Children from about five years want a toy dinosaur that they can steer and that seems to have a temper. We need a remote-controlled robotic dinosaur for indoor play on hard floors. It must go forwards and backwards and turn on the spot, and its tail should swing as it goes. The child poses the mouth and the arms, and they stay as set. The animal is wild, with red eyes, until the child puts a token of taming on it; then its eyes turn green. It makes sounds, and answers a stroke on the head and a hand held close in front.

The handset is a separate project and sends infrared on a 38 kHz carrier. Parents change the AAA cells (10.5 x 44.5 mm). The toy will be knocked off tables.

We are a toy moulder and assembler and plan 100,000 a year. Our presses take mouldings up to 200 mm long. Assembly is by hand at benches, with screwdrivers and small presses.

| Target or limit | Value |
|---|---|
| Size, tail straight, mouth in any position | at most 350 x 125 x 200 mm |
| Mass with cells | at most 450 g |
| Supply and rated power | 6 V from AAA cells, 4.8 W |
| Speed on a hard floor | at least 0.35 m/s |
| Mouth opening | at least 25 degrees |
| Arm swing | at least 200 degrees |
| Longest moulding | 200 mm |
| Fall from a 0.7 m table | no sharp edge; no small part or cell set free |
| Toy safety | EN 71-1 and IEC 62115; cells reached only with a tool, fastener stays on the toy |
| Factory cost | at most 9 euros |

---

**What the brief asks of the machine**

A toy of 408 g weighs 4.0 N. The hard cases are a wheel that a child holds, a lift by one arm or the tail, and the fall from a table. The cost aim allows few motors, so I spend them on steering.

**Moving a two-legged animal at 0.35 m/s**

1. *Wheels hidden in fixed feet.* Walking legs with a 40 mm step would need 0.35 / 0.04, or about 9 steps a second, and would have to balance. Two 42 mm wheels, 82 mm apart between their middles, do the job and turn the toy on the spot when they run opposite ways.

2. *Two tyres and a front roller on the floor.* The front roller is 41 mm ahead of the wheel axis. A rear one, 41.5 mm behind, hangs 4.5 mm clear and stops a backward tip at about 6 degrees. If it touched too, an uneven floor could lift a tyre. Cells and motors lie low. I estimate the centre of mass 14 mm ahead of the axis, so the tyres carry (41 - 14) / 41, or 66 % of the weight: 1.3 N each. In a turn on the spot the roller slides sideways: 1.4 N x 0.3 x 41 mm = 17 mN m, against a grip of 1.3 N x 0.9 x 82 mm = 96.

3. *A 50.4:1 gear train to each wheel.* The target speed needs 0.35 / (π x 0.042) = 2.65 turns a second, or 159 rpm. A 130-size motor runs at about 9,500 rpm under load. Stages of 8:28, 10:36 and 10:40 give 188 rpm and 0.41 m/s. Two stages would need wheels of about 57 teeth; at module 0.5 the lowest one would bring its case down to about 4.5 mm from the floor, against 8.7 mm now.

4. *Torque limited by the tyres.* A tyre slips at about 1.3 N x 0.9 x 21 mm = 25 mN m. The motor gives 0.7 mN m x 50.4 x 0.73 = 26 mN m at its best point and about 80 at stall. A stronger motor would only spin the tyres. For a wheel held fast, the controller reads the current and stops the motor, with a resettable fuse behind it. This saves a clutch.

5. *Motors that pass each other.* Each motor's shaft end reaches 2 mm past the middle of the toy, so two motors in line would collide. Moving both drives outward would widen the toy by over 4 mm. Instead the stage next to the motor leans 35 degrees, which sets the motor axes 10.3 mm apart; the 10 mm rear bosses then pass. One gear case and one lid serve both sides.

**A body that closes round its works**

6. *Two ABS halves with neck and lower jaw in one.* A body with a rigid tail would be about 315 mm long and would not fit the presses. Each half is about 170 mm. Walls are 2 mm. Six screws enter from the right, so a worker fills the left half lying flat and closes it. Leg shells cover the drives, and their rims stand on the base.

7. *Four AAA cells abreast under the belly.* Cells 50 mm higher would raise the centre of mass by 46 x 50 / 408 = 5.6 mm. The door has three hooks and one captive screw: one screw to turn, yet held near all four corners.

**Mouth, arms and tail without motors**

8. *The upper head tips; the jaw stays.* Head and snout turn on two cheek caps. A sector in a notch gives 28 degrees. A motor here would need its own gears and driver, against the cost aim.

9. *O-rings hold the poses.* A ratchet holds only in steps and can be broken by force; a squeezed ring slips and holds again. The 1.5 mm cord is pressed to about 1.1 mm at the cheeks and 1.2 mm at the shoulders. The arms turn 233.5 degrees, from the front of the thigh up and over to its top.

10. *A loose tail on four upright pivots.* Short opposite pulses of the wheels should swing it; their length is to be set by trial. Pegs of 4.0 mm run in 4.3 mm holes. The second and fourth pivots have shoulder screws, each in a boss that is whole in one half, because a thread in a seam would wedge it open. The tip is soft PVC, which bends in a knock.

**Senses and taming**

11. *Infrared windows as shoulder bearings.* Black ABS would block the handset. Red-brown PC passes infrared, so each shoulder bearing is also a window with a 38 kHz receiver behind it. An emitter in the chin lights up a near hand. A foil under the crown feels a stroke.

12. *A collar with a magnet.* A reed switch in the throat senses it through the wall. Electrical contacts would need bare metal on the neck. The magnet's lid is welded in. The PP band springs over the neck and carries a chain with a footprint pendant. The eyes must then turn from red to green, but their lenses are drawn in green PC, which blocks red: they must be colourless. The speaker behind the left hip disc makes the sounds.

**How the pieces are made**

- Shells, base, door, head, feet and wheels: ABS, injection moulded, with draft and bosses about twice the screw's diameter. At 100,000 a year the moulds pay.
- Gears, gear cases, lids, rollers and chain links: moulded acetal, which runs on steel with a little grease.
- Arms, windows and eye lenses: moulded PC. Tyres and screw plugs: moulded TPE.
- Axles and roller pins: cold-headed steel with knurls.
- Bought: motors, 28 mm speaker, switches, contacts, screws, gear pins, O-rings and magnet.
- Boards: main, eye and two receiver boards, in FR4.

**Leads**

- Rated current is 4.8 / 6 = 0.8 A. The chest switch carries only the gate current of two MOSFETs, which switch the supply.
- Each lead to the main board has a keyed plug. Six wires rise through the neck to the eye board, with a loop so that the head can be plugged in before it is seated.
- Forks in the left half keep leads out of the seam.

**Order of assembly and service**

1. Build both drives, tie them to the base, and press on the wheels.
2. Build the tail, the head, and the arms in their windows.
3. Screw the left leg to the left half from inside. Lay in boards, switch, emitter, reed switch, chassis, tail and mouth plate; plug in the leads.
4. Close with the right half, then fit the right leg.
5. Snap in arms and back cover; fit plugs and hip discs; plug in the head and fix it with the cheek caps.
6. Screw on roller forks, toes and spurs; fit cells, door and collar.

Parents open only the battery door. One screw of the right leg lies under a bonded hip disc, which must be prised off for a repair.

**Check against the brief**

| Target | Verdict |
|---|---|
| Size | Met: about 315 x 110 x 174 mm, mouth wide open; limit 350 x 125 x 200 |
| Mass | 408 g worked out, 450 g allowed; the complete toy must be weighed |
| 6 V, 4.8 W | Voltage met; power to be tested |
| Speed | 0.41 m/s worked out, 0.35 asked; to be tested, also on part-used cells |
| Mouth | Met: 28 degrees, 25 asked |
| Arms | Met: 233.5 degrees, 200 asked |
| Longest moulding | Met: about 170 mm of 200 |
| Fall | To be tested; soft tail tip and welded magnet lid serve it; the pendant's hook and the split links must be closed for good if they open |
| Toy safety | Tool and captive screw provided; standards to be tested |
| Cost | Not costed; two motors, hand-set head and arms, and parts common to both sides serve it; pieces, moulds and bench time must be priced |

Weak spots that stay open:

- The front fork's cheeks are only 0.9 mm off the floor, so a rug can stop the toy; the brief asks for hard floors only.
- The gear lid clears the running tread by about 0.7 mm, and nothing is sealed against sand or water.
- The holding friction of the O-rings is an estimate until tested; it must first be worked out against the weight of the head and arms.
- A lift by one arm or the tail is not worked out: the window's two catches and the tail's pegs must bear 4.0 N and a jerk.

design.py (build123d, millimetres) builds the pieces and their assembly, and ends with product, the parts list, where each made piece names the folder of its shop programs. Its other words: bodies: what moves as one, the first standing still; joins: how the copies of a body hold; joints: a tree, each at 0 in the pose drawn; stops: copies that meet at the end of a range; couples: gears, screws, belts and cables; rolls: how it runs on the floor; cables: drawn only; order: each copy with the way it comes from, and how far; show: about six seconds of the product at work; along: threaded on before the wire is fixed; yearly: how many are made in a year; spec: the ratings, loads, sizes and flows of such a product; drives: what moves each axis. Part 1 of 4:

FILE: design.py
"""Remote-controlled toy tyrannosaur on two driven wheels, with a tipping head, posable arms and a jointed tail."""
import math
from bisect import bisect
from functools import cache
from itertools import accumulate

from build123d import *

# x runs from the wheel axis to the tail, z up from the floor, and the left side is -y.
# Pieces that are moulded sideways lie flat: their X is x, their Y is z, and their Z points out of the left side.

# ---- Moulding: walls, draft and screws
WALL = 2.0
THIN = 1.5
DRAFT = 1.0
SLIGHT = 0.6  # the draft of long bosses, ribs and open edges
SEAM = 0.2
# Tapping screws: diameter, pilot, clearance hole, bore for the head, boss
LARGE = dict(d=2.6, pilot=2.1, clear=2.8, head=5.2, boss=5.2)
SMALL = dict(d=2.0, pilot=1.6, clear=2.2, head=4.2, boss=4.2)

# ---- Axes, as (x, z)
AXLE = (0, 21)
HINGE = (-70, 121)
SHOULDER = (-42, 96.5)
FRONT_ROLLER = (-41, 5)
REAR_ROLLER = (41.5, 9.5)
TAIL_PIVOTS = (35, 75, 107, 141)
HEAD_RANGE = (-15, 13)  # from shut to wide open
ARM_RANGE = (-25.5, 208)  # from the front of the thigh to its top
TAIL_SWING = (15, 25.5, 27.5, 30.5)  # each way
ARM_POSE = (0, 12)
TAIL_POSE = (5, -13, -15, 17)

# ---- Body. Torso rows: back (x, z), belly (x, z), half width, fullness at the back and at the belly
TORSO = [(54, 97.5, 54, 59.5, 20.5, 2.3, 2.2), (35, 99, 40, 48.8, 25.5, 2.5, 2.2), (18, 101, 20, 41.5, 29.5, 2.6, 2.3), (0, 100, -2, 35, 31, 2.7, 2.4),
         (-14, 98.7, -24, 32, 31, 2.6, 2.4), (-22, 99, -41, 41, 30, 2.4, 2.4), (-27, 101, -56, 52, 28, 2.2, 2.4), (-32, 104, -65.5, 69, 25, 2.1, 2.4),
         (-37, 108, -70.5, 83, 21, 2.1, 2.4), (-42, 113.5, -73.5, 91.5, 18, 2.1, 2.4), (-47, 120.5, -77.5, 98.5, 16.5, 2.1, 2.4), (-55, 126, -79.5, 108, 12.5, 2.1, 2.4)]
# Pads: outline, centre, edge rows (share of the height, inset), and face (crown x, z, height, radius along x, radius across)
THIGH = dict(outline=[(4, 43.5), (21, 44.5), (32, 47), (40.5, 53), (43, 62), (36, 73.5), (22.5, 84), (8.5, 90.5), (-7.5, 93), (-20, 90), (-27.5, 82), (-30, 70), (-28, 58),
                      (-22, 49), (-12, 44.5)],
             centre=(-4.5, 71), edge=[(0, 0), (0.3, 0.4), (0.56, 0.8), (0.74, 1.5), (0.87, 2.5), (0.95, 3.8), (0.99, 5.8), (1, 8.5)], face=(-6, 70, 46.8, 80, 125))
FOOT = dict(outline=[(1, -3), (24, -2), (31.6, 4), (32.9, 12), (33, 20), (32.8, 26), (31.5, 29.5), (28, 31.5), (23, 35.5), (20.5, 42), (21, 49), (22.5, 55), (22.5, 58.5),
                     (19.5, 60.5), (12, 62.5), (4, 64),
                     (-1.5, 62.5), (-7, 57.5), (-13.5, 49), (-20.5, 39.5), (-26.5, 31), (-28.7, 26), (-29, 20), (-29, 12), (-29, 4), (-22, -2)],
            centre=(1, 30), edge=[(0, 0), (0.3, 0.35), (0.6, 0.75), (0.8, 1.2), (0.91, 1.8), (0.965, 2.7), (0.993, 4.2), (1, 6.2)], face=(-6, 28, 54.7, 62, 85), count=34)
FOOT_PANEL = [(-26, 10), (28.5, 10), (29, 26.5), (21, 32.5, 8), (17, 43, 12), (18.6, 57.2), (2, 60.4), (-25.6, 24)]
JAW = dict(outline=[(-95, 137), (-114, 135), (-121, 128), (-123, 120), (-123.5, 113), (-123, 107), (-119.5, 101.5), (-111, 98), (-98, 97.2), (-86, 99), (-75, 103), (-66.5, 108.5),
                    (-62.5, 115), (-63, 124), (-72, 134)],
           centre=(-98, 112), edge=[(0, 0), (0.25, 0.2), (0.5, 0.7), (0.72, 1.4), (0.88, 2.3), (0.96, 3.5), (0.995, 5.2), (1, 7.2)], face=(-104, 118, 27, 95, 50))
JAW_RIM = 116.4
MOUTH_END = -90.5
FANG = [(-122.5, JAW_RIM), (-115.8, 126.6), (-114.6, 126.6), (-111.5, JAW_RIM)]
FANG_INSIDE = 21.6
JAW_PANEL = [(-113.5, 131), (-118.6, 120.4, 10), (-121, 112, 10), (-119.6, 105.6, 5), (-112, 102.8, 15), (-101, 102, 30), (-89, 103.3, 30), (-74, 109), (-74, 131)]
RELIEF = 0.4  # of the jaw's and the foot's side panels, and of the seam round the chin
NECK_DOME = [(19, -1.3), (17.6, 9), (13.5, 15), (8.5, 17.2)]  # radius about the hinge, half width
SPINES = [[(-47.5, 117.5), (-39.5, 117.8), (-39.5, 116.5), (-43.5, 112)], [(-40.5, 109.8), (-29.8, 110.6), (-29.8, 109.3), (-34.5, 103.5)],
          [(-32, 103.2), (-18.4, 104.6), (-18.4, 103.3), (-23.5, 98.2), (-28, 100)]]
FIN_HALF = 1.9
# Chest plates overlap like shingles: outline, the point that each one tips about, and by how much
CHEST_PLATES = [([(-80, 85), (-60, 99), (-55.5, 97), (-56.5, 89), (-78, 80.5)], (-73, 89), 3), ([(-79, 81.5), (-57.5, 90), (-51.5, 87.5), (-50.5, 76), (-74, 60)], (-70, 82), 2),
                ([(-73, 62.5), (-51, 77.3), (-40.5, 77), (-37.5, 65.5), (-60, 43)], (-65, 67), 1.8),
                ([(-60, 45), (-38.5, 66.3), (-32, 66.3), (-30.5, 58), (-33, 45), (-42, 33)], (-55, 51), 1.8)]
PLATE_RISE = (0.9, 1, 0.95, 0.9)
COVER_EDGE = [(-18.3, 113), (-18.3, 92), (-8, 94.2), (7, 92.2), (20, 86.8), (39.6, 90.1), (39.6, 113)]
COVER_END = [(27.1, 0), (27.4, 11.9), (29.5, 14.5), (33.3, 17.7), (38, 20.2), (45, 23)]  # seen from above: it ends round the tail's top bearing
BACK_FIN = [(-16, 98), (17, 109.8), (18.4, 109.6), (20.3, 99.6), (0, 99)]
SOCKET_EDGE = [(40, 106), (40.3, 95), (44.2, 85), (46.6, 73), (45, 56), (47, 45), (70, 45), (70, 106)]
SKIRT_EDGE = [(-40, 16), (40, 18.8), (40, -20), (-40, -20)]
BODY_SCREWS = [(-107.7, 108.4), (-41.7, 45.8), (-24.3, 93.3), (-76.5, 129.5), (23, 79), (24, 51.5)]  # the last two clamp the tail's bearings from under the thigh
BOSS_DEPTHS = (21, 10, 12, 12, 21, 16)
BULKHEAD = [(22.1, 80.5), (23.9, 80.5), (26.7, 95.6), (31.6, 95.8), (31.6, 99), (29.4, 99), (28.8, 97.3), (25.2, 97.3)]  # from that screw to the top bearing
NECK_WIRE = HINGE[0] + 1
GATE_LAND = (-73.4, 139.9)  # a small flat on the neck's dome, under the head
WIRE_GUIDES = [((-92, 103.4), 90, 4.4), ((-60.2, 105), 0, 2.4)]  # forks that keep the leads out of the seam: place, slope and foot
SPIGOT = 1.0
DRIVE_OPENING = [(-22, 26), (-21, 36), (-14, 46), (-15.5, 67), (15.4, 67), (15.4, 45.4), (20, 40), (20, 26)]
LEG_SCREWS = [((-19.5, 57), 27.6), ((28, 62), 22.6)]  # place, seat of the head; the right leg has dowels here
HIP_SEAT = 32.9  # of the right leg's screw, under its disc
SPEAKER_WIRE, SPEAKER_WIRE_D = (-21, 77), 5.6
# The cover snaps in from above by a catch on each side: x from and to, y inside and outside, height of the ledge that it hooks under
COVER_CATCH, COVER_LEDGE = (0, 7, 17.2, 18.4), 83
CATCH_ROOT = 91  # above this it is as thick as its barb
HIP = (-4.5, 72.5)
GRILLE_D, GRILLE_SEAT = 19, 46
SLASHES = [[(-7.5, 0.6), (-4.2, 4.6), (2.4, 7.1), (2.7, 6.1), (-1.9, 3.9), (-5.1, 0.7)], [(-6, -4.9), (-1.5, 1.3), (6.1, 4.6), (6.5, 3.6), (0.8, 0.1), (-3, -4.4)],
           [(-1.9, -7.6), (1.4, -2.9), (6.5, 0.3), (7, -0.6), (3.6, -3.1), (1, -6.5)]]
SHIN = (7, 50)
SHIN_D, SHIN_SEAT = 9.4, 41
PLUG_SQUEEZE = 0.2  # on the radius of the soft plugs over the screws
SHIN_SLOPE = Plane(origin=(0, 0, 9.2), z_dir=(0, 0.32, 1))
HUB_FACE, CHEEK_FACE = 18.2, 20.4
HUB_D = 18.6
TRUNNION_D, TRUNNION_END, TRUNNION_FLAT, CAP_SEAT = 6.5, 14.2, 2.2, 15.8
CAP_PLUG_D, CAP_PLUG_SEAT = 10.5, 2.3
HEAD_STOP = (5.95, 8.6, 22)  # a sector under the hinge: its radii and half its angle
WINDOW_D, WINDOW_SEAT, WINDOW_FACE = 21.8, 6, 29.1
RECEIVER_SEAT, WELL_FLOOR = 19.4, 1.7  # the receiver stands in the window, clear of the chest, and looks ahead
RECEIVER_SCREW, RECEIVER_PEG, RECEIVER_PADS, PAD_PITCH = (6.6, 0), (-3, 6.2), (0, -5.6), 3.6  # about the left shoulder; the right board is upside down
SWITCH = (-58.5, 77.3)
SWITCH_TRAVEL, KNOB_LENGTH = 2, 9.6
EMITTER = (-118, 112.3)
REED_AT, REED_TILT, REED_SIZE = (-71.9, 96.8), 26, (2, 10, 8)  # the last: diameter and length of the glass, reach of the leads
SPEAKER_AT = (-4, 70)
SPEAKER_SEAT = 41.5
MOUTH_PLATE = [(-121.2, 0), (-120.6, 12), (-119, 19.5), (-116.5, 22.8), (-110, 24.3), (-103, 24.6), (-91, 23.7)]
MOUTH_UNDER = 115
MOUTH_NOTCH = (-95.5, -90, 18.6)  # in each rear corner: x from and to, y

# ---- Boards
BOARD_T = 1.2
MAIN_BOARD = [(-47, 65.2, 1), (19, 65.2, 1), (19, 90.2, 1), (-27.5, 90.2, 1), (-27.5, 82, 1), (-47, 82, 1)]
MAIN_HOLES = [(-15.5, 86.8), (15.4, 70)]
MAIN_RESTS = [(-41, 73.5), (15, 82)]
MAIN_SEAT = 11.2
EYE_BOARD = (20, 19)
EYE_BOARD_AT = (-62, 151.2)  # its back; the parts hang under it, with the lamps on the eyes' axis
EYE_HOLES = [(-6, -6), (-6, 6)]
EYE_SOCKET, FOIL_PAD = 0.5, (7, -3.1)
RECEIVER_D, RECEIVER_BORE, RECEIVER_PEG_HOLE = 18, 6, 1.8
PLUG_PITCH, BATTERY_PITCH = 1.25, 2.5  # Molex PicoBlade, 1 A; JST XH, 3 A
SOCKETS = {"battery": (7, 69.3), "left motor": (-1.6, 68.2), "right motor": (-14, 68.2), "speaker": (-30, 68.2), "emitter": (-42.5, 68.2), "collar": (-23, 87.2),
           "head": (-6, 87.2), "left receiver": (3.4, 87.2), "right receiver": (10.6, 87.2), "switch": (-42.5, 79)}

# ---- Head, as it stands open
SNOUT = dict(outline=[(-57, 0), (-64, 16), (-75, 23), (-85, 27.2), (-96, 28.6), (-108.5, 26.5), (-116.3, 21.5), (-120, 11.5), (-121.5, 0)], centre=(-94, 0),
             edge=[(0, 0), (0.25, 0.3), (0.46, 0.9), (0.66, 2.8), (0.82, 5.6), (0.93, 9.2), (0.985, 13.5), (1, 17)], face=(-114, 0, 55, 90, 110))
SKULL = dict(outline=[(-82, 0), (-80.5, 12), (-75, 20.5), (-65, 23), (-55, 21.5), (-47, 16.5), (-42, 8.5), (-40.5, 0)], centre=(-63, 0),
             edge=[(0, 0), (0.25, 0.25), (0.5, 0.6), (0.68, 2.1), (0.83, 4.6), (0.93, 7.6), (0.985, 11), (1, 14)], face=(-63, 0, 49.8, 45, 70))
HEAD_FOOT = 111
SNOUT_WALL, SKULL_WALL = 2.4, 2.2
# Ridges: height, front x, rear x, middle y, half thickness
HORN = [(139, -116.2, -84, 18.4, 4.8), (147, -115.9, -84, 18.3, 4.7), (154, -114.2, -84.5, 18.2, 4.4), (159.5, -111.2, -87, 18.2, 3.9), (163.5, -107.8, -92, 18.2, 3.1),
        (166.2, -104.9, -96.4, 18.2, 2), (167.5, -103, -99, 18.2, 0.9)]
HORN_ROOM = [(137, -113, -86, 19, 2.5), (150, -111, -87, 18.5, 2.2), (158, -107.5, -91.5, 18.2, 1.9), (162, -104.5, -96, 18.2, 1.2), (163.8, -102.2, -99.6, 18.2, 0.6)]
BROW = [(131, -76.8, -46, 13.7, 7.5), (141, -76.4, -46.3, 13.9, 7.35), (146, -75.8, -46.6, 14.1, 7.2), (152, -74, -48.2, 14.4, 6.8), (157.3, -70.6, -52.4, 14.4, 5.5), (160.8, -66.5, -57, 14.1, 3.2),
        (162.2, -63.2, -60.4, 14, 1)]
BROW_ROOM = [(135, -73, -50.5, 13, 5.5), (150, -71.5, -51, 13.3, 4.8), (155.5, -68.5, -54.5, 13.6, 3.6), (158.5, -64.5, -59.5, 13.8, 1.2)]
# The sharp lid that arches over the eye: its crest (x, z, y), and its width
LID = [(-73.9, 144.2, 18.3, 0.5), (-71.4, 150.3, 20.4, 2.1), (-66.8, 155.6, 21.4, 2.9), (-60.5, 158, 21.4, 3.3), (-54.6, 155.8, 20.8, 2.8), (-50, 151.4, 19.2, 2),
       (-47.4, 145, 16.6, 0.5)]
CREST = [(-56, 157.5), (-51.8, 163.8), (-50.3, 163.6), (-46, 157), (-43.2, 149.5), (-42, 142.5), (-41.6, 133), (-42.6, 133), (-43.6, 142.5), (-48.5, 153)]
LIP = [(-135, 141.5), (-92.5, 127.3), (-90.4, 120.7), (-89.2, 120.5), (-80.5, 124.5), (-78.9, 124.5)]
EAR = [(-56, 120.6), (-50, 122.6), (-45, 127), (-42, 131), (-25, 131)]
FRONT_TOOTH = [(9, 138), (13.6, 130), (14.6, 130), (19, 138)]
LUG_R, ARCH_R = 8.6, 12.6
TOOTH_REBATE = [(-94, 27.2), (-88, 26.7), (-82, 25.2)]  # inside each side tooth, which shuts over the jaw
EYE = (-60, 148)
EYE_D, EYE_SEAT, EYE_HOLE = 13.4, 17.8, 11
NOSTRIL, NOSTRIL_R = (-98.9, -33, 151.8), 10.8  # the middle of the ball that dents the snout
FOREHEAD_HOLE = (-66, 0)
TOUCH_FOIL = (-58, 156.4)
# The palate shuts the board and its wires off from the mouth
PALATE = [(-117.3, 3, 8), (-115.7, 12.3, 12), (-112.6, 19.4, 8), (-103.5, 23.6, 15), (-91.5, 24, 20), (-84.5, 22, 15), (-79.6, 19.7), (-79.2, 17.9), (-76.8, 17.9),
          (-73.6, 16), (-70.4, 17.8), (-57, 17.8, 6), (-49.6, 13.4, 10), (-45, 4.5, 10)]
PALATE_TOP, PALATE_SCREWS, PALATE_RIB = 138.3, [(-104, 0), (-48.6, 0)], -98

# ---- Tail: rows as for the torso. Each segment is a finned skirt; its fork turns on the core of the one before, which runs on inside it as the stop
TAIL_WALL = 1.7
TAIL_SKIRTS = [[(45, 102.8, 54, 62, 20.3, 2.3, 2.1), (53, 103.3, 60, 69, 18.8, 2.3, 2.1), (63, 103.8, 67, 74.5, 16.5, 2.3, 2.1), (74, 103.8, 75, 79, 14.3, 2.3, 2.1)],
               [(80.5, 106, 84, 82.3, 13, 2.3, 2.1), (91, 106.6, 92.5, 86.6, 11.5, 2.3, 2.1), (98, 106.3, 99, 88.8, 10.5, 2.3, 2.1), (106, 105.8, 106, 90.5, 9.5, 2.3, 2.1)],
               [(112, 107.4, 114, 92, 8.8, 2.3, 2.1), (120, 107.3, 121, 93.6, 7.9, 2.3, 2.1), (128, 106.6, 128.5, 95.2, 6.6, 2.3, 2.1), (136, 105.2, 136, 97, 5, 2.3, 2.1)]]
# The knuckle, cores and ears inside the joints
TAIL_KNUCKLE = [(29.5, 94.6, 29.5, 56, 8, 3, 3), (35, 95.6, 36, 55.8, 14, 2.6, 2.6), (42, 96.4, 46, 60, 16.5, 2.3, 2.2), (50, 99.5, 58, 70, 16.2, 2.3, 2.1)]
TAIL_CORES = [[(59, 101.9, 62.5, 77.5, 14.8, 2.3, 2.1), (68, 102.2, 69.5, 81.4, 13.2, 2.3, 2.1), (75, 102.1, 75.5, 82.4, 11.3, 2.3, 2.1), (82, 101, 82.5, 86, 8.4, 2.3, 2.1),
               (91, 98.8, 91, 91.5, 4, 2.3, 2.1)],
              [(92.5, 104.2, 94.5, 90.4, 9.2, 2.3, 2.1), (100, 104.4, 101, 92, 8.4, 2.3, 2.1), (107, 104.3, 107, 92.7, 7.2, 2.3, 2.1), (112.5, 103.4, 112.5, 95, 5, 2.3, 2.1),
               (117.5, 102, 117.5, 97.6, 2.2, 2.3, 2.1)]]
TAIL_ENDS = [[(63.5, 110), (65, 102), (69.5, 94.5), (71, 86.5), (68, 76), (68, 70), (90, 70), (90, 110)],
             [(96, 112), (98.5, 104), (103.5, 98), (102, 92.5), (100, 84), (120, 84), (120, 112)]]
TAIL_FINS = [[(49.5, 102.4), (59.5, 108.9), (60.8, 108.7), (63, 103)], [(83.5, 105.6), (90, 110), (91.2, 109.8), (93, 105.8)],
             [(118, 106.7), (125.5, 110), (126.8, 109.8), (128.8, 105.8)]]
# At each pivot: the lower ear's bottom and top, the upper ear's bottom and top
TAIL_EARS = [(51.4, 54.4, 96.6, 101.4), (78.9, 81.4, 102.6, 106.3), (89.3, 92, 104.7, 108.4), (95, 99.1, 103.9, 108.6)]
# The straps from the lower and the upper ear run on inside the skirt, and fade into its wall
TAIL_STRAPS = [[], [[(75.5, 79.1), (80.3, 79.3), (84.6, 82.9), (89.5, 86.6), (83.2, 85), (78.8, 81.3), (75.5, 81.3)],
                    [(75.5, 102.7), (82.5, 102.7), (88.5, 105.2), (81.5, 105.1), (75.5, 104.7)]],
               [[(107.5, 89.5), (111.8, 89.8), (114.6, 92.6), (119, 94.6), (113.2, 94.3), (110.6, 91.9), (107.5, 91.9)],
                [(107.5, 104.8), (111, 104.8), (112, 104.4), (113.5, 104.4), (118.5, 106.2), (112.5, 106.7), (107.5, 106.6)]]]
EAR_D, EAR_PLATE_D, EAR_PLATE, PEG_D, PEG_HOLE = 7.6, 9.5, 2, 4.0, 4.3
# The second and the last pivot turn on a shoulder screw, which is driven home in a whole boss of the left half
SHOULDER_SCREW = dict(head=4.6, height=1.6, shoulder=3, length=3, thread=7)
PIVOT_BOSSES = {1: (96, 102.4), 3: (99.2, 103.8)}  # bottom and top
TAIL_SCREWS = [(54, 96), (61.5, 80.5)]
TAIL_DOWELS = [[], [(97.5, 97.5)], [(124, 100.5)]]
TIP_EAR_D = 8
TAIL_EYE = [(-6.5, 2.2), (-1, 3.3), (2.2, 3.5), (3.1, 0)]
TIP = [(144.6, 107.3, 144.6, 96.6, 3, 2.3, 2.3), (152, 106, 152, 98, 2.9, 2.1, 2.1), (170, 103.4, 170, 98.7, 2.1, 2, 2), (190.5, 100.8, 190.5, 98.5, 1.15, 2, 2)]

# ---- Feet. Claws: tip (x, y), rise, splay
CLAW = [(5, 0, 52, 0, 8.2), (14, 0.3, 50, 0, 7.6), (20, 2.6, 46, 0, 6.5), (26, 7.5, 39, 0, 4.9), (31, 14.5, 30, 0, 3), (34.3, 22.5, 26, 0, 1.1)]
CLAW_ROOM = [(3, 8, 49, 0, 6.2), (14, 8.5, 47, 0, 5.5), (20, 10.5, 43, 0, 4.4), (26, 15, 35, 0, 2.7), (30, 21.5, 27, 0, 0.9)]
KEEL, KEEL_HALF = 0.7, 1.5  # the ridge along the back of each claw and spur
CLAWS = [((-59.5, 53), -2, -14), ((-65, 37), 0, -7), ((-59.5, 20), -2.5, 0)]
TOE_BACK = -29.3
TOE_SOLE = [(-70, 8.6), (-57, 8.6), (-52, 11.2), (-45, 12.3), (-33.5, 12), (-32, 14.6), (-15, 14.6)]
TOE_SCREWS, TOE_RIBS = (21, 32), (26.2, 39.4)
TOE_TAB = [(-34.9, 18.4), (-21, 17.4), (-21, 27.4), (-13.2, 27.4), (-13.2, 35.6), (-21, 35.6), (-27, 41), (-34.9, 41)]
SPUR = [(12, -53.3, -22, 0, 7.8), (20, -53, -24, 0, 7.3), (25, -50.6, -27, 0, 6.1), (29, -45.5, -30, 0, 4.2), (31.3, -40, -32, 0, 2.3), (32.3, -36.4, -34, 0, 0.9)]
SPUR_ROOM = [(10, -48.5, -25, 0, 5.9), (20, -48, -27, 0, 5.3), (25, -45.5, -30, 0, 3.9), (28.8, -39, -34, 0, 1.2)]
SPUR_Y, SPUR_FRONT = 37, 32.6
SPUR_TAB, SPUR_SEAT = [(23, 6), (30, 6.6), (37.5, 6.2)], 20.2
SPUR_SOLE = [(20, 16.6), (38, 16.6), (52, 19.8), (60, 20)]

# ---- Arm, about the shoulder
FOREARM = [(3.4, -22.7, 3.4, -24.5, 4.2, 2.3, 2.3), (-1, -19.8, -1, -25.7, 7, 2.3, 2.3), (-8.5, -16, -8.5, -27.4, 9.7, 2.3, 2.4), (-18, -12.7, -19, -29.5, 11.8, 2.3, 2.5),
           (-26, -11.4, -27, -27.7, 12.4, 2.3, 2.7),
           (-31.5, -12, -32.5, -26, 11.5, 2.3, 2.7), (-35.5, -14.6, -36, -24.8, 9, 2.3, 2.6), (-37.7, -19, -37.9, -23.8, 5.6, 2.3, 2.4)]
# Fingers: two points on the edges, and the height
FINGERS = [[(-37.3, -20.5, -31, -20.5, 5.2), (-40.5, -28.5, -31.5, -28, 4.9), (-40.2, -34.5, -32.6, -34, 4.3), (-37.7, -41.2, -32.7, -40, 3.2), (-34.8, -44.8, -32.8, -44.4, 2)],
           [(-35, -21, -26, -21, 8.8), (-36.8, -28, -25.5, -27, 8.4), (-31.8, -34.8, -24.2, -31, 7.2), (-25.8, -38, -21.9, -33.7, 5.6), (-21.2, -39, -19.6, -37, 3)]]
UPPER_ARM = [(-4.4, -3), (-9.6, -18.5), (-5, -21.4), (2.2, -22.8), (3.8, -3)]
ARM_RIB = [(-2.4, -4), (-5.6, -20), (-1.2, -21.5), (1.2, -4)]
WRIST_BAND = [(-34.6, -8), (-36, -32), (-33.2, -32), (-31.8, -8)]
ARM_INSIDE, ARM_HUB_D, HUB_INSIDE = 30.5, 13.4, 29.3
ELBOW_ROOM = [(-11, -24.6, 1), (-2, -24.2, 0.9), (-2, -22, 0.9), (-11, -21.2, 1)]
ARM_PEG_D, ARM_PEG_END = 7.5, 22.3
WASHER_D, WASHER_T = 9, 0.8  # ISO 7093 M3
RING_CORD, RING_SQUEEZED = 1.5, 1.2  # the O-rings that hold the arms and the head where they are set
WINDOW_CATCHES, CATCH_HALF, BARB = (160, 340), 2.5, 0.6

# ---- Collar, chain and pendant
COLLAR_AT, COLLAR_TILT = (-59.6, 105.4), 35
COLLAR_SIZE = (19.9, 18.2, 7.6)  # half length and half width inside, height
COLLAR_GAP, COLLAR_RIBS, COLLAR_BEAD = 13, 7, 1.2
MAGNET_X, MAGNET_D, MAGNET_LENGTH = -22.2, 3, 4
COLLAR_EYE = (-26.6, 2.7, 0.9)  # x, ring radius, wire radius
LINK_WIRE, LINK_WIDTH, LINK_LENGTH, LINK_PITCH = 1.6, 7.2, 12.5, 9.15
LINK_TWIST = (0, 95, 25, -40, 60)
PENDANT_TWIST = -27
PENDANT = [(3.4, -7.2), (4.9, -8), (6.4, -14.2), (10.3, -8.3), (13.7, -9.3), (14.6, -23.5), (13.7, -24.3), (14, -25.3), (12.8, -29.7), (8.6, -33.6), (8.2, -36.7), (5.7, -39),
           (4.8, -43.6)]
PENDANT_FIELD = [(1, -11), (4.8, -19.5), (10.6, -13.5), (11, -23.5), (9.6, -28), (5.5, -33), (2, -39)]
PENDANT_CRACKS = [((9, -21.5), 10), ((7.5, -27.3), 25), ((3.8, -31.5), 25), ((1, -37.5), 65)]  # inner end, slope
PENDANT_HOOK = [(-3.4, -7.4), (-2.9, -1, 1), (0.5, 0.2, 1), (4.2, -1.6, 1), (4, -5.9), (1.9, -5.9), (1.6, -2.1, 1), (-1.2, -2.1, 1), (-1.4, -7.4)]  # its mouth is narrower than a link's wire

# ---- Drive: module 0.5 spur stages 8:28, 10:36 and 10:40 above the axle, greased
MODULE, SHIFT, BACKLASH = 0.5, 0.4, 0.06
STAGES = [(10, 40), (10, 36), (8, 28)]
MOTOR_LEAN = 35  # the last stage leans, so that the two motors' rear bearings and shaft ends pass each other
MOTOR_TURN = -7  # each can is turned about its shaft, so that the foot of its sleeve stays inside the leg
CENTRES = [MODULE * sum(stage) / 2 for stage in STAGES]
SHAFTS = [(AXLE[0], z) for z in accumulate(CENTRES[:2], initial=AXLE[1])]
SHAFTS += [(AXLE[0] + CENTRES[2] * math.sin(math.radians(MOTOR_LEAN)), SHAFTS[2][1] + CENTRES[2] * math.cos(math.radians(MOTOR_LEAN)))]
MOTOR_FACE, CASE_FLOOR, CASE_SPLIT, LID_TOP, BLISTER_TOP = 26.6, 28.1, 32.5, 36.3, 37.5
BLISTERS = (4.6, 3.8, 4.6)  # across; the middle one stands next to the tread
PIN_LENGTH, PIN_FLOOR, PIN_PLAY = 8, 27.45, 0.55  # ISO 2338, up to 0.25 over length
INNER_GEARS, OUTER_GEARS = (29.1, 31.6), (31.9, 34.2)
PINION = (28.6, 33.6)  # it ends short of the shin screw's tip
CASE_OUTLINE = [(-12.3, 8.7, 12), (12.3, 8.7, 12), (12.3, 37, 6), (9.6, 46, 6), (9.6, 59.6, 6), (-9.6, 59.6, 6), (-9.6, 46, 6), (-12.3, 37, 6)]
CASE_SCREWS = [(-14.2, 23.5), (14.2, 23.5), (0, 61.6)]
TIES = [(-15.6, 34), (15.6, 34)]
TIE_GAP = 0.8
TIE_SEATS = (TIE_GAP + 1.6, TIE_GAP + 6)
LID_POSTS = [(way * SHIN[0], SHIN[1]) for way in (1, -1)]
POST_D, POST_MOUTH = 4.8, 38.6  # the lid's posts, and where they enter their sockets in the leg
AXLE_D, AXLE_LENGTH, AXLE_END, PIN_D = 2.5, 17, 43.5, 2.0
AXLE_COLLAR_D, AXLE_COLLAR = 4, (OUTER_GEARS[1] - 0.8, OUTER_GEARS[1])
WHEEL_INSIDE, WHEEL_WIDTH, RIM_R, TYRE_R, TREADS = 37, 8, 17.8, 21, 40
TYRE_STRETCH = 0.4
ROLLER_D, ROLLER_WIDTH, ROLLER_PIN_LENGTH, POINT = 10, 4.4, 10, 0.3
# FA-130 motor, as sold
MOTOR_D, MOTOR_FLATS, MOTOR_LENGTH, MOTOR_BOSS = 20.1, 15.1, 25, 6.1
MOTOR_REAR_BOSS_D, MOTOR_REAR_BOSS = 10, 2.3
MOTOR_SHAFT, MOTOR_OVERALL, MOTOR_PLAY = 9.4, 38, 0.25

# ---- Loudspeaker, as sold
SPEAKER_D = 28  # outside diameter
SPEAKER_H = 5  # depth over all
SPEAKER_RIM = 2  # width of the gasket on the rim
SPEAKER_RIM_H = 0.6  # gasket thickness
SPEAKER_TRAY = 2.6  # basket depth, rim to floor
SPEAKER_FLOOR = 22  # diameter of the basket's floor
SPEAKER_CUP = 13.5  # magnet cup diameter
SPEAKER_VENT = 2.2  # vents in the floor

# ---- Base, with the bay for four AAA cells (IEC LR03, 10.5 x 44.5)
BASE_UNDER, BASE_STEP, PLATE = 16.2, 18.2, 1.6
BASE_FRONT, BASE_REAR, BASE_HALF, REAR_HALF = -28.5, 32, 36.3, 30  # the legs' rims stand on both ends
FRONT_SCREW_X, REAR_SCREW_X, FORK_SCREW_Y = -23.4, 26.7, 5
TAB_SEAT, TAB_BOSS = 2.2, 8.5  # toes, spurs and forks are screwed under the base by tabs: thickness under the head, height of the boss
CELL_PITCH, CELL_Z, BAY_MIDDLE, BAY_HALF, BAY_ROOF = 10.7, 21.9, 1.5, 24.5, 27.4
CELLS = [BAY_MIDDLE + (k - 1.5) * CELL_PITCH for k in range(4)]
BAY = (BAY_MIDDLE - 2 * CELL_PITCH, BAY_MIDDLE + 2 * CELL_PITCH, -BAY_HALF, BAY_HALF)
TAB_DOWEL_D, TOE_DOWEL = 2.4, (-17, 31.5)
CELL_LENGTH, PIP = 44.3, 1.7  # the plus pip stands so far off the bay's wall that a button of 0.8 reaches it past the ribs
# The door is held near all four corners: it slides under three hooks, (x, y, top of the base there), and a captive screw locks it
DOOR_T, DOOR_SLIDE, DOOR_SCREW, INSERT_D = 2.5, 2.2, (27.2, 14.4), 3
DOOR_HOOKS = [(-23.6, 10.4, BASE_UNDER + PLATE), (-23.6, -16.5, BASE_UNDER + PLATE), (26.6, -16.5, SPUR_SEAT + 0.1)]
HOOK_HALF, HOOK_STEM, HOOK_TOE = 2, 3, 2
DOOR_SCREW_LENGTH, DOOR_SCREW_THREAD, DOOR_SCREW_WAIST = 8, 3, 1.4
DOOR_NECK = BASE_STEP - DOOR_SCREW_THREAD - 0.3  # the door is tapped M2 up to here
FRONT_FORK = [(-21.2, 16.2), (-29.5, 16.2), (-29.8, 21.5, 1.5), (-33.5, 21, 3), (-38, 12.5, 8), (-43.5, 8), (-39, 3), (-36.6, 9, 4), (-34.5, 12.6, 2), (-33, 18, 0.6),
              (-32, 12.6, 1),
              (-21.2, 12.6)]
FORK_WEB = [(-35, 12.6), (-31.5, 12.6), (-31.5, 19), (-35, 17)]  # across the front fork's neck
REAR_FORK = [(24.5, 18.2), (36, 18.2, 3), (44.3, 12.4), (39.5, 7), (37, 12.4, 3), (34, 15.4, 2), (24.5, 15.4)]


# ---- Forms that the pieces are built from
def lean(depth, draft=DRAFT):
    return abs(depth) * math.tan(math.radians(draft))


def shrunk(points, by):
    """A closed outline with every side moved inward; corner radii are carried along."""
    turn = math.copysign(1, sum(a[0] * b[1] - b[0] * a[1] for a, b in zip(points, points[1:] + points[:1])))
    moved = []
    for before, here, after in zip(points[-1:] + points, points, points[1:] + points[:1]):
        a, b = (Vector(q[0] - p[0], q[1] - p[1]).normalized() for p, q in ((before, here), (here, after)))
        shift = Vector(-a.Y - b.Y, a.X + b.X) * (turn * by / (1 + a.dot(b)))
        radius = [r - by * turn * math.copysign(1, a.cross(b).Z) for r in here[2:]]
        moved.append((here[0] + shift.X, here[1] + shift.Y, *radius))
    return moved


def loop(points, z):
    """A closed wire at height z through corners (x, y) or (x, y, radius)."""
    ends, edges = [], []
    for before, here, after in zip(points[-1:] + points, points, points[1:] + points[:1]):
        corner = Vector(here[0], here[1], z)
        a, b = ((Vector(p[0], p[1], z) - corner).normalized() for p in (before, after))
        half, radius = math.radians(a.get_angle(b)) / 2, sum(here[2:])
        run = radius / math.tan(half) if radius else 0
        ends.append((corner + a * run, radius and corner + (a + b).normalized() * radius * (1 / math.sin(half) - 1), corner + b * run, radius))
    for (start, middle, end, radius), following in zip(ends, ends[1:] + ends[:1]):
        edges += ([Edge.make_three_point_arc(start, middle, end)] if radius else []) + [Edge.make_line(end, following[0])]
    return Wire(edges)


def prism(points, z0, z1, draft=DRAFT, on=Plane.XY):
    """The outline at z0, carried to z1 and narrowing by the draft."""
    return Solid.make_loft([on * loop(points, z0), on * loop(shrunk(points, lean(z1 - z0, draft)), z1)], ruled=True)


def oblong(x0, x1, y0, y1, *radius):
    return [(x0, y0, *radius), (x1, y0, *radius), (x1, y1, *radius), (x0, y1, *radius)]


def post(at, d, z0, z1, draft=DRAFT, on=Plane.XY):
    """A round boss or core pin, d across at z0, narrowing toward z1 by the draft."""
    foot = on * Plane((*at, z0), x_dir=(0.6, 0.8, 0), z_dir=(0, 0, z1 - z0)).location
    length = abs(z1 - z0)
    return Solid.make_cone(d / 2, d / 2 - lean(length, draft), length, Plane(foot)) if draft else Solid.make_cylinder(d / 2, length, Plane(foot))


def half_section(profile):
    """The face to revolve about Z, through corners (radius, z) or (radius, z, fillet)."""
    return Plane.XZ * Face(loop(profile, 0))


def turned(profile, at=(0, 0), on=Plane.XY):
    """A solid of revolution about Z, standing at a point of a plane."""
    return on * Solid.revolve(half_section(profile), 360, Axis.Z).rotate(Axis.Z, 53).translate((*at, 0))


def polar(radius, angle, about=(0, 0)):
    return about[0] + radius * math.cos(math.radians(angle)), about[1] + radius * math.sin(math.radians(angle))


def mirrored(points):
    """An outline that is given on one side of y = 0, completed."""
    return points + [(p[0], -p[1], *p[2:]) for p in points[::-1] if p[1]]


def eased(rows, count):
    """Rows at even steps, on curves that pass through the given ones and never overshoot them."""
    steps = [max(abs(v - u) for u, v in zip(a, b)) for a, b in zip(rows, rows[1:])]
    rates = [[(v - u) / h for u, v in zip(a, b)] for a, b, h in zip(rows, rows[1:], steps)]
    slopes = [rates[0], *([2 * p * q / (p + q) if p * q > 0 else 0 for p, q in zip(a, b)] for a, b in zip(rates, rates[1:])), rates[-1]]
    run, out = [0, *accumulate(steps)], []
    for i in range(count):
        k = min(bisect(run, s := run[-1] * i / (count - 1)) - 1, len(steps) - 1)
        t, h = (s - run[k]) / steps[k], steps[k]
        out.append([(1 + 2 * t) * (1 - t) ** 2 * a + t * (1 - t) ** 2 * h * p + t * t * (3 - 2 * t) * b + t * t * (t - 1) * h * q
                    for a, b, p, q in zip(rows[k], rows[k + 1], slopes[k], slopes[k + 1])])
    return out


def arch(back, belly, width, fullness, foot, rake):
    """Half a body section: a superellipse from the back over the flank to the belly, closed at Z = foot."""
    up, half, fine = Vector(0, 0, 1) + rake, (back - belly) / 2, []
    for k in range(201):
        c, s = math.cos(k * math.pi / 200), math.sin(k * math.pi / 200) * (0 < k < 200)
        power = 2 / fullness[c < 0]
        rise = s ** power * (width - foot)
        fine.append((back + belly) / 2 + half * math.copysign(abs(c) ** power, c) * (1 - lean(rise, 1.5) / half.length) + up * (foot + rise))
    run = [0, *accumulate((b - a).length for a, b in zip(fine, fine[1:]))]
    spots = [(bisect(run, s := run[-1] * k / 12) - 1, s) for k in range(1, 12)]
    points = [fine[0], *(fine[i] + (fine[i + 1] - fine[i]) * ((s - run[i]) / (run[i + 1] - run[i])) for i, s in spots), fine[-1]]
    ways = [(up * way - half.normalized() * lean(1, 1.5)) * (run[-1] / 12) for way in (1, -1)]
    return Wire([Edge.make_spline(points, ways, parameters=list(range(13)), scale=False), Edge.make_line(points[-1], points[0])])


def hull(rows, wall=0.0, foot=-1.0, shut=(0, 0)):
    """A smooth half body through rows, with drafted ends, which runs on past the parting to Z = foot.
    With a wall it is the room inside, and shut says which of its ends have a wall too."""
    rows, wires = eased(rows, max(2 * len(rows) - 2, 7)), []
    for k, row in enumerate(rows):
        a, b = rows[max(k - 1, 0)], rows[min(k + 1, len(rows) - 1)]
        share = k / (len(rows) - 1)
        runs = [Vector(b[i] - a[i], b[i + 1] - a[i + 1]) for i in (0, 2)]
        step = (runs[0] + runs[1]).length / 2
        inward = wall * (shut[0] * (1 - share) ** 2 - shut[1] * share ** 2) / step
        back, belly = Vector(*row[:2]) + runs[0] * inward, Vector(*row[2:4]) + runs[1] * inward
        down = (belly - back).normalized()
        ends = [point + down * way * wall / abs(down.cross(run.normalized()).Z) for point, run, way in zip((back, belly), runs, (1, -1))]
        width = row[4] + (b[4] - a[4]) * inward - wall * math.hypot(1, (b[4] - a[4]) / step)
        wires.append(arch(*ends, width, row[5:], foot, (runs[0] + runs[1]).normalized() * lean(1, 2) * (1 - 2 * share)))
    return Solid.make_loft(wires)


def ring(points, steps):
    return Wire([Edge.make_spline(points, periodic=True, parameters=steps)])


def pad(outline, centre, edge, face, count=26, wall=0.0, foot=-1.0, base=0.0):
    """A rounded block that rises along Z from its outline to a crowned face; with a wall, the room inside it."""
    crown_x, crown_y, height, along, across = face
    steps = [0, *accumulate(math.dist(a, b) for a, b in zip(outline, outline[1:] + outline[:1]))]
    outline, height = shrunk(outline, wall), height - wall
    reach = [(max(p[i] for p in outline) - min(p[i] for p in outline)) / 2 for i in (0, 1)]
    near, blend = min(reach), edge[-1][1] / min(reach)
    rows = [(share * height, inset * (1 - wall / near)) for share, inset in edge] + [(height, 0.88 * near)]
    dx, dy = (centre[0] - crown_x) / along, (centre[1] - crown_y) / across
    peak, wires = height - dx * dx * along / 2 - dy * dy * across / 2, []
    for k, (rise, inset) in enumerate(eased(rows, count)):
        shares = [1 - inset / near * (1 - (1 - near / r) * (1 - blend) * (1 - inset / (0.88 * near))) for r in reach]
        points = [[(v - c) * share for v, c, share in zip(p, centre, shares)] for p in outline]
        sags = [x * x / (2 * along) + y * y / (2 * across) for x, y in points]
        level = max(0.0, 1 - (count - 1 - k) / 3) ** 2
        tops = [peak - dx * x - dy * y - sag * (1 - level) - level * sum(sags) / len(sags) for (x, y), sag in zip(points, sags)]
        wires.append(ring([(centre[0] + x, centre[1] + y, base + foot + (top - foot) * rise / height) for (x, y), top in zip(points, tops)], steps))
    return Solid.make_loft(wires)


def ridge(rows, point=0.0):
    """A horn or claw: level ovals, one above the other, which are drawn to a point at the front."""
    wires, turns = [], [k * math.pi / 8 for k in range(16)]
    for z, front, rear, y, half in eased(rows, 12):
        wires.append(ring([((front + rear) / 2 + (rear - front) / 2 * math.cos(t), y + half * math.sin(t) * (1 + point * math.cos(t)) / math.hypot(1, point * 0.85), z)
                           for t in turns], list(range(17))))
    return Solid.make_loft(wires)


def flipped(solid, plane=Plane.XY):
    return solid.mirror(plane)


def beneath(profile, reach=70):
    """All that lies under a side profile of (x, z), for pieces that stand upright."""
    return prism([*profile, (profile[-1][0], -30), (profile[0][0], -30)], -reach, reach, 0, Plane.XZ)


UPRIGHT = Plane(origin=(0, 0, 0), x_dir=(1, 0, 0), z_dir=(0, 1, 0))  # in a piece that lies flat: Z is the robot's z
FORWARD = Plane(origin=(0, 0, 0), x_dir=(0, 1, 0), z_dir=(1, 0, 0))  # in a piece that lies flat: X is the robot's z, Z its x
PAST_PARTING = Solid.make_box(500, 500, 20, Plane((-250, -250, -20)))


# ---- Body halves: jaw, neck and torso in one moulding
def edge_cutter(outline, reach=60):
    """Takes an opening out of a half shell; it widens outward, so that the cavity forms the edge."""
    return prism(shrunk(outline, lean(4, SLIGHT)), -4, reach, -SLIGHT)


def neck_dome(wall=0.0):
    rim = [(r - wall * math.cos(k * 0.5), w - wall * math.sin(k * 0.5) - wall * (k == 0)) for k, (r, w) in enumerate(NECK_DOME)]
    corners = [rim[-1], (0, rim[-1][1]), (0, rim[0][1]), rim[0]]
    edges = [Edge.make_spline([Vector(r, 0, w) for r, w in rim], [Vector(-0.03, 0, 1), Vector(-1, 0, 0.2)])]
    edges += [Edge.make_line((a[0], 0, a[1]), (b[0], 0, b[1])) for a, b in zip(corners, corners[1:])]
    return Solid.revolve(Face(Wire(edges)), 360, Axis.Z).rotate(Axis.Z, -100).translate((*HINGE, 0))


def mouth_openings():
    """The open top of the jaw: the fang stands between the cuts, and the core forms them. Its tip is thinned inside, where the snout shuts past it."""
    relief = Plane((FANG[1][0] - 0.7, FANG[1][1], FANG_INSIDE + 1.3), z_dir=(-0.62, -0.1, 1))
    return [prism([(-140, JAW_RIM), *FANG, (MOUTH_END, JAW_RIM), (MOUTH_END, 150), (-140, 150)], -3, 32, SLIGHT),
            prism(oblong(-135, -105, JAW_RIM - 0.15, 145), -3.5, FANG_INSIDE, SLIGHT), prism(oblong(-119, -111, 120, 130), 20, 30, SLIGHT).split(relief, Keep.BOTTOM)]

def seam_notches():
    """Half holes in the parting: switch slot, chin lens, throat slot, the head's wire hole, the tail's top bearing and the reed switch's notches."""
    throat = [polar(r, COLLAR_TILT, polar(h, COLLAR_TILT + 90, COLLAR_AT)) for r, h in ((-23, -1), (-16, -1), (-16, 1), (-23, 1))]
    return [prism(oblong(SWITCH[1] - 2, SWITCH[1] + 2, -3.1, 3.1, 1.95), SWITCH[0] - 15, SWITCH[0] - 6.8, 0, FORWARD),
            turned([(0, -8), (2.2, -8), (2.2, -5), (1.55, -4.6), (1.55, -1.1), (2, -1.1), (2, 0.1), (1.55, 0.1), (1.55, 2), (0, 2)], (EMITTER[1], 0), FORWARD.offset(EMITTER[0])),
            prism(throat, -2.5, 2.9), post((NECK_WIRE, 0), 5.5, HINGE[1] + 14, HINGE[1] + 21, 0, UPRIGHT),
            post((TAIL_PIVOTS[0], 0), PEG_HOLE, TAIL_EARS[0][2] - 1, TAIL_EARS[0][3] + 1, 0, UPRIGHT),
            post((0, 0), REED_SIZE[0] + 0.1, -4.6, 4.6, 0, UPRIGHT).rotate(Axis.Z, REED_TILT).translate((*REED_AT, 0))]


def reed_ribs():
    """Two ribs on the throat's wall; their notches hold the reed switch beside the collar's magnet and in line with it."""
    return [prism(oblong(-14, 2.3, y - 0.55, y + 0.55), -3, 25, -SLIGHT).rotate(Axis.Z, REED_TILT).translate((*REED_AT, 0)) for y in (-3.4, 3.4)]


def bulkhead():
    """It passes under the back cover."""
    return prism(BULKHEAD, -3, 32, -SLIGHT)


def cover_end(more=0.0):
    return prism(shrunk(mirrored(COVER_END), -more), 86, 115, DRAFT, UPRIGHT)


def wire_guides():
    slot = prism(oblong(-0.6, 0.6, -2, 2), -4, 5, SLIGHT)
    return [(prism(oblong(-foot, 2.4, -0.6, 0.6), -3, 30, -SLIGHT) - slot).rotate(Axis.Z, slope).translate((*at, 0)) for at, slope, foot in WIRE_GUIDES]


def pivot_ear(k, z0, z1, d=EAR_D):
    """The round boss of a tail pivot; its ends fall away a little, for draft."""
    return turned([(0, z0 - 0.04), (d / 2, z0 + 0.06, 0.4), (d / 2, z1 - 0.06, 0.6), (0, z1 + 0.04)], (TAIL_PIVOTS[k], 0), UPRIGHT)


@cache
def body_skin():
    with BuildPart() as jaw:
        add(pad(**JAW, foot=-1.2))
        add(prism(oblong(-130, -118, EMITTER[1] - 0.5, EMITTER[1] + 0.5), -2, 21, -SLIGHT) - pad(**JAW, wall=RELIEF, foot=-3), mode=Mode.SUBTRACT)
        add(pad(**JAW, wall=-RELIEF, foot=-1.4) & prism(JAW_PANEL, 12, 32, 1.5))
        add(mouth_openings() + [prism(oblong(MOUTH_END - 1, -50, JAW_RIM + 0.75, 150), -4, 32, -SLIGHT)], mode=Mode.SUBTRACT)
    with BuildPart() as skin:
        add(hull(TORSO))
        for (outline, at, tip), rise in zip(CHEST_PLATES, PLATE_RISE):
            add(hull(TORSO, -rise, -0.3 - rise - tip / 20).rotate(Axis((*at, 0), (0, 0, 1)), -tip) & prism(outline, -2, 36, 1.5))
        add(neck_dome())
        add(prism(oblong(GATE_LAND[0] - 1.2, GATE_LAND[0] + 1.2, GATE_LAND[1] - 1.5, GATE_LAND[1]), -0.5, 1.7, 0))
        add(jaw.part)
        add([prism(spine, -0.5, FIN_HALF, 3) for spine in SPINES])
        add(post(HINGE, HUB_D, 14.5, HUB_FACE + 0.5))
        add([pivot_ear(0, TAIL_EARS[0][2] + 1, TAIL_EARS[0][3]), turned([(0, 97.4), (6.6, 97.6), (6.2, 99.6), (0, 100.3)], (TAIL_PIVOTS[0] - 0.8, 0), UPRIGHT)])
    return skin.part


@cache
def body_room():
    with BuildPart() as jaw:
        add(pad(**JAW, wall=WALL, foot=-2.2))
        add(prism(oblong(MOUTH_END - 0.1, -50, JAW_RIM - THIN, 150), -4, 32, -SLIGHT), mode=Mode.SUBTRACT)
    with BuildPart() as room:
        add(hull(TORSO, WALL, -2))
        add(neck_dome(WALL))
        add(jaw.part)
        # what both halves keep inside: cheek seat, shoulder well, seats of the leg screws, tail shelf, lens shelf, mouth ledge, switch and reed holders
        add(post(HINGE, 24, HUB_FACE - WALL, 30, -DRAFT), mode=Mode.SUBTRACT)
        add([post(SHOULDER, WINDOW_D + 3.4, WINDOW_SEAT - WELL_FLOOR, 40, -SLIGHT), *(post(at, LARGE["head"] + 1, seat, 40, -DRAFT) for at, seat in LEG_SCREWS)],
            mode=Mode.SUBTRACT)
        add([post(HINGE, TRUNNION_D + 3, TRUNNION_END - THIN, 20, -DRAFT), post(HINGE, SMALL["boss"], CAP_SEAT - 10, 15, -DRAFT), *reed_ribs()], mode=Mode.SUBTRACT)
        add([bulkhead(), prism(oblong(COVER_CATCH[0] - 0.5, COVER_CATCH[1] + 0.5, COVER_LEDGE, COVER_LEDGE + THIN), COVER_CATCH[3] + 0.1, 32, -SLIGHT)], mode=Mode.SUBTRACT)
        add([prism(oblong(BODY_SCREWS[5][0] + 2, TAIL_PIVOTS[0] + 4.5, TAIL_EARS[0][0] + 0.2, TAIL_EARS[0][1] - 0.05), -3, 30, -SLIGHT),
             prism(oblong(-130, EMITTER[0] + 1.5, EMITTER[1] - 1.5, EMITTER[1] + 1.5), -3, 30, -SLIGHT),
             prism(oblong(-112, -94, MOUTH_UNDER - THIN, MOUTH_UNDER - 0.08), 18, 30, -SLIGHT)], mode=Mode.SUBTRACT)
        cradle = oblong(SWITCH[0] - 3.6, SWITCH[0] + 0.1, SWITCH[1] - 1.95, SWITCH[1] + 1.95)
        add([prism(shrunk(cradle, -1.1), 3.1, 30, -SLIGHT) - prism(cradle, 3, 31, SLIGHT),
             prism(oblong(SWITCH[0] - 4, SWITCH[0] + 0.5, SWITCH[1] - 0.5, SWITCH[1] + 0.5), 4.35, 30, -SLIGHT)], mode=Mode.SUBTRACT)
    return room.part


def catch_slots(z0, z1, more=0.0):
    """Where a window's catches pass the floor of its well."""
    half = CATCH_HALF + 0.3 + more
    return [slot.translate((*SHOULDER, 0)) for slot in catch_rooms(WINDOW_D / 2 - 2.4 - more, WINDOW_D / 2 + 0.6, -half, half, z0, z1)]


def body_wells():
    """Seats that are sunk from outside, alike on both sides."""
    floor = post(SHOULDER, WINDOW_D + 5, 1, WINDOW_SEAT, 0).cut(*catch_slots(0, WINDOW_SEAT + 1))
    return [post(SHOULDER, WINDOW_D + 0.14, WINDOW_SEAT - 3, 45, -SLIGHT).cut(floor), post(HINGE, 20.6, HUB_FACE, 35, -DRAFT)]


def by_shoulder(at, side):
    """A point of a receiver board, on the body."""
    return SHOULDER[0] + at[0], SHOULDER[1] + side * at[1]


def wire_slot(side, z0, z1, more=0.0):
    """The way out of the shoulder well for the receiver's three wires and their plug."""
    x, z = by_shoulder(RECEIVER_PADS, side)
    return prism(shrunk(oblong(x - 3.6, x + 3.6, z - 1.75, z + 1.75, 0.8), -more), z0, z1, 0)


def receiver_posts(side):
    """The board is screwed to one, and clocked by the other's peg."""
    peg = turned([(0, WINDOW_SEAT - 0.5), (1.7, WINDOW_SEAT - 0.5), (1.5, RECEIVER_SEAT), (0.85, RECEIVER_SEAT), (0.8, RECEIVER_SEAT + BOARD_T), (0, RECEIVER_SEAT + BOARD_T)],
                 by_shoulder(RECEIVER_PEG, side))
    return [post(by_shoulder(RECEIVER_SCREW, side), SMALL["boss"] + 0.1, WINDOW_SEAT - 0.5, RECEIVER_SEAT, SLIGHT), peg]


def trunnion_key(at, flat, top):
    """The block above a trunnion's flat, which keeps the cap from turning."""
    return prism(oblong(at[0] - 5, at[0] + 5, at[1] + flat, at[1] + 5), top - 4, top, 0)


def head_stop():
    inner, outer, half = HEAD_STOP
    return [polar(r, 270 + half * share, HINGE) for r, share in ((inner, -1), (outer, -1), (outer, -0.35), (outer, 0.35), (outer, 1), (inner, 1), (inner, 0.35), (inner, -0.35))]


def body_holes(side):
    return [*(post(at, LARGE["clear"], seat - 1, 35, 0) for at, seat in LEG_SCREWS),
            post(HINGE, TRUNNION_D + 0.2, TRUNNION_END, HUB_FACE + 1, 0) - trunnion_key(HINGE, TRUNNION_FLAT + 0.1, CAP_SEAT - 0.6),
            post(HINGE, SMALL["pilot"], CAP_SEAT - 8.7, TRUNNION_END + 1, 0),
            post(by_shoulder(RECEIVER_SCREW, side), SMALL["pilot"], RECEIVER_SEAT + 0.2, RECEIVER_SEAT - 9, SLIGHT), wire_slot(side, WINDOW_SEAT - 3, WINDOW_SEAT + 1),
            post((TAIL_PIVOTS[0], 0), PEG_HOLE, TAIL_EARS[0][0] - 0.5, TAIL_EARS[0][1] + 0.5, 0, UPRIGHT)]


def body_half(side, bosses, holes, studs=()):
    with BuildPart() as room:
        add(body_room())
        add(bosses, mode=Mode.SUBTRACT)
    with BuildPart() as half:
        add(body_skin())
        add(room.part, mode=Mode.SUBTRACT)
        add(PAST_PARTING, mode=Mode.SUBTRACT)
        add([edge_cutter(DRIVE_OPENING), edge_cutter(SOCKET_EDGE), edge_cutter(COVER_EDGE) - cover_end() - (bulkhead() & hull(TORSO, WALL + SEAM))], mode=Mode.SUBTRACT)
        add(body_wells(), mode=Mode.SUBTRACT)
        add([prism(head_stop(), HUB_FACE - 0.5, CHEEK_FACE - 0.3, 0), *receiver_posts(side), *studs])
        add(body_holes(side) + seam_notches(), mode=Mode.SUBTRACT)
        add(holes, mode=Mode.SUBTRACT)
    return half.part


def make_body_left():
    """It has the screw bosses and the posts of the main board."""
    bosses = [post(at, LARGE["boss"] - 0.4, -3, 40, -SLIGHT) for at in BODY_SCREWS] + [post(at, SMALL["boss"], MAIN_SEAT, 50, -SLIGHT) for at in MAIN_HOLES]
    bosses += [post(at, 2.2, MAIN_SEAT, 50, -SLIGHT) for at in MAIN_RESTS] + wire_guides()
    pilots = [post(at, LARGE["pilot"], -1.5, depth, SLIGHT) for at, depth in zip(BODY_SCREWS, BOSS_DEPTHS)] + [post(at, SMALL["pilot"], MAIN_SEAT - 0.5, MAIN_SEAT + 6, SLIGHT)
            for at in MAIN_HOLES]
    return body_half(1, bosses, [*pilots, post(SPEAKER_WIRE, SPEAKER_WIRE_D, 24, 35, 0)], [post(at, LARGE["boss"] - 0.6, 0.5, -SPIGOT, 0) for at in BODY_SCREWS])


def screw_well(at, screw, seat, reach=45):
    """The bore for a screw's head, its clearance hole, and the recess that takes the other half's spigot."""
    return turned([(0, -1), (screw["boss"] / 2 - 0.2, -1), (screw["boss"] / 2 - 0.2, SPIGOT), (screw["clear"] / 2, SPIGOT), (screw["clear"] / 2, seat), (screw["head"] / 2, seat),
                   (screw["head"] / 2 + lean(reach, SLIGHT), reach), (0, reach)], at)


def make_body_right():
    """The screws go in from this side."""
    tubes = [post(at, LARGE["head"] + 2.2, -3, 40, -SLIGHT) for at in BODY_SCREWS]
    wells = [screw_well(at, LARGE, SPIGOT + PLATE) for at in BODY_SCREWS]
    return flipped(body_half(-1, [*tubes, post(HIP, LARGE["boss"], HIP_SEAT - 9, 40, -SLIGHT)], [*wells, post(HIP, LARGE["pilot"], HIP_SEAT - 10, HIP_SEAT, 0)]))


def rim_notches():
    """The foot's rim stands on the base's front edge, and on its rear edge and the spur's tab."""
    front = BASE_UNDER + PLATE + 0.05 + lean(BASE_HALF + 3, SLIGHT)
    return [prism(oblong(-34, -22, 12, front), -3, BASE_HALF + 0.3, SLIGHT), prism(oblong(26, 38, 12, SPUR_SEAT + 0.55), -3, SPUR_Y + 6.9, SLIGHT)]


def post_socket(at):
    r = POST_D / 2
    return turned([(0, POST_MOUTH - 1), (r + 0.45, POST_MOUTH - 1), (r + 0.45, POST_MOUTH), (r + 0.03, POST_MOUTH + 0.5), (r, SHIN_SEAT), (0, SHIN_SEAT)], at)


def leg(seats, holes, dowels=()):
    """Thigh and foot: a shell over the drive and the wheel, whose rim lies on the torso. Two sockets take the gear lid's posts."""
    with BuildPart() as room:
        add(pad(**THIGH, wall=WALL, foot=-2.4))
        add(pad(**FOOT, wall=WALL, foot=-2.6))
        add([post(SHIN, SHIN_D + 3, SHIN_SEAT, 60, -DRAFT), *(post(at, POST_D + 3, POST_MOUTH, 60, -DRAFT) for at in LID_POSTS), *seats], mode=Mode.SUBTRACT)
    with BuildPart() as shell:
        add(pad(**THIGH, foot=-1.4))
        add(pad(**FOOT, foot=-1.6))
        add(pad(**FOOT, wall=-RELIEF, foot=-1.8) & prism(FOOT_PANEL, 38, 60, 1.5))
        add(post(HIP, GRILLE_D + 2.6, GRILLE_SEAT - 2, GRILLE_SEAT + 1.1, 8))
        for away in (room.part, hull(TORSO, foot=-1) + PAST_PARTING, edge_cutter(SKIRT_EDGE), *rim_notches()):
            add(away, mode=Mode.SUBTRACT)
        for dowel in dowels:
            add(dowel)
        add([post(HIP, GRILLE_D + 0.1, GRILLE_SEAT, 55, 0), post(SHIN, SHIN_D, SHIN_SEAT + PLATE, 60, -SLIGHT), *map(post_socket, LID_POSTS)], mode=Mode.SUBTRACT)
        add([post(SHIN, LARGE["clear"], SHIN_SEAT - 1, SHIN_SEAT + 3, 0), post(LID_POSTS[1], POST_D - 1.2, SHIN_SEAT - 1, SHIN_SEAT + 6.5), *holes], mode=Mode.SUBTRACT)
    return shell.part


def make_leg_left():
    """It is screwed on from inside the body. The speaker's seat lies behind the hip grille."""
    speaker = turned([(14.15, SPEAKER_SEAT - 2), (15.4, SPEAKER_SEAT - 2), (15.6, 50), (12.4, 50), (12.6, SPEAKER_SEAT), (14.1, SPEAKER_SEAT)], SPEAKER_AT)
    return leg([speaker, *(post(at, LARGE["boss"], 20, 50, -SLIGHT) for at, _ in LEG_SCREWS)],
               [post(HIP, GRILLE_D - 2.6, GRILLE_SEAT - 3, GRILLE_SEAT + 1, 0), *(post(at, LARGE["pilot"], seat, seat + 13.3, SLIGHT) for at, seat in LEG_SCREWS)])


def make_leg_right():
    """It goes on over the body's two rear screws, on two dowels, and is screwed on under its hip disc."""
    return flipped(leg([post(HIP, LARGE["head"] + 2.8, 20, 50, -SLIGHT), *(post(at, 3.6, 20, 50, -SLIGHT) for at, _ in LEG_SCREWS)],
                       [post(HIP, LARGE["head"], HIP_SEAT, 50, -SLIGHT), post(HIP, LARGE["clear"], 28, HIP_SEAT + 1, 0),
                        prism([(-x, z, r) for x, z, r in motor_outline(1.9)], 20, CASE_FLOOR + 0.5, SLIGHT)],  # room for the motor's sleeve
                       [post(at, LARGE["clear"] - 0.1, seat + 6, seat + 0.2, SLIGHT) for at, seat in LEG_SCREWS]))


def cover_outline():
    return edge_cutter(shrunk(COVER_EDGE, SEAM / 2))


def make_back_cover():
    """It lies on the halves' rims, and is held down by two catches."""
    x0, x1, inner, outer = COVER_CATCH
    hook = COVER_LEDGE - 0.05
    catch = [(95, inner - 0.15), (hook - 1.8, inner), (hook - 1.8, outer - 0.3), (hook - 0.3, outer + BARB), (hook, outer + BARB), (hook, outer),
             (CATCH_ROOT, outer), (CATCH_ROOT, outer + BARB), (95, outer + BARB + 0.05)]
    with BuildPart() as half:
        add(hull(TORSO))
        add(prism(BACK_FIN, -0.5, 3, 3) & prism(oblong(-30, 30, -2.4, 2.4), 97, 112, 3, UPRIGHT))
        add(hull(TORSO, WALL, -2) - prism(oblong(x0 - 0.2, x1 + 0.2, -30, -outer + 0.5), 98, 90, DRAFT, UPRIGHT), mode=Mode.SUBTRACT)
        add(cover_outline(), mode=Mode.INTERSECT)
        add(prism(catch, x0 - 1, x1 + 1, 0, FORWARD) & prism(oblong(x0, x1, -25, -10), 96, 78, SLIGHT, UPRIGHT))
        add([PAST_PARTING, cover_end(SEAM / 2), prism(oblong(-30, COVER_EDGE[0][0] + SEAM / 2, 80, 113), -5, 40, 0)], mode=Mode.SUBTRACT)
    with BuildPart() as cover:
        add([half.part, flipped(half.part)])
    return cover.part
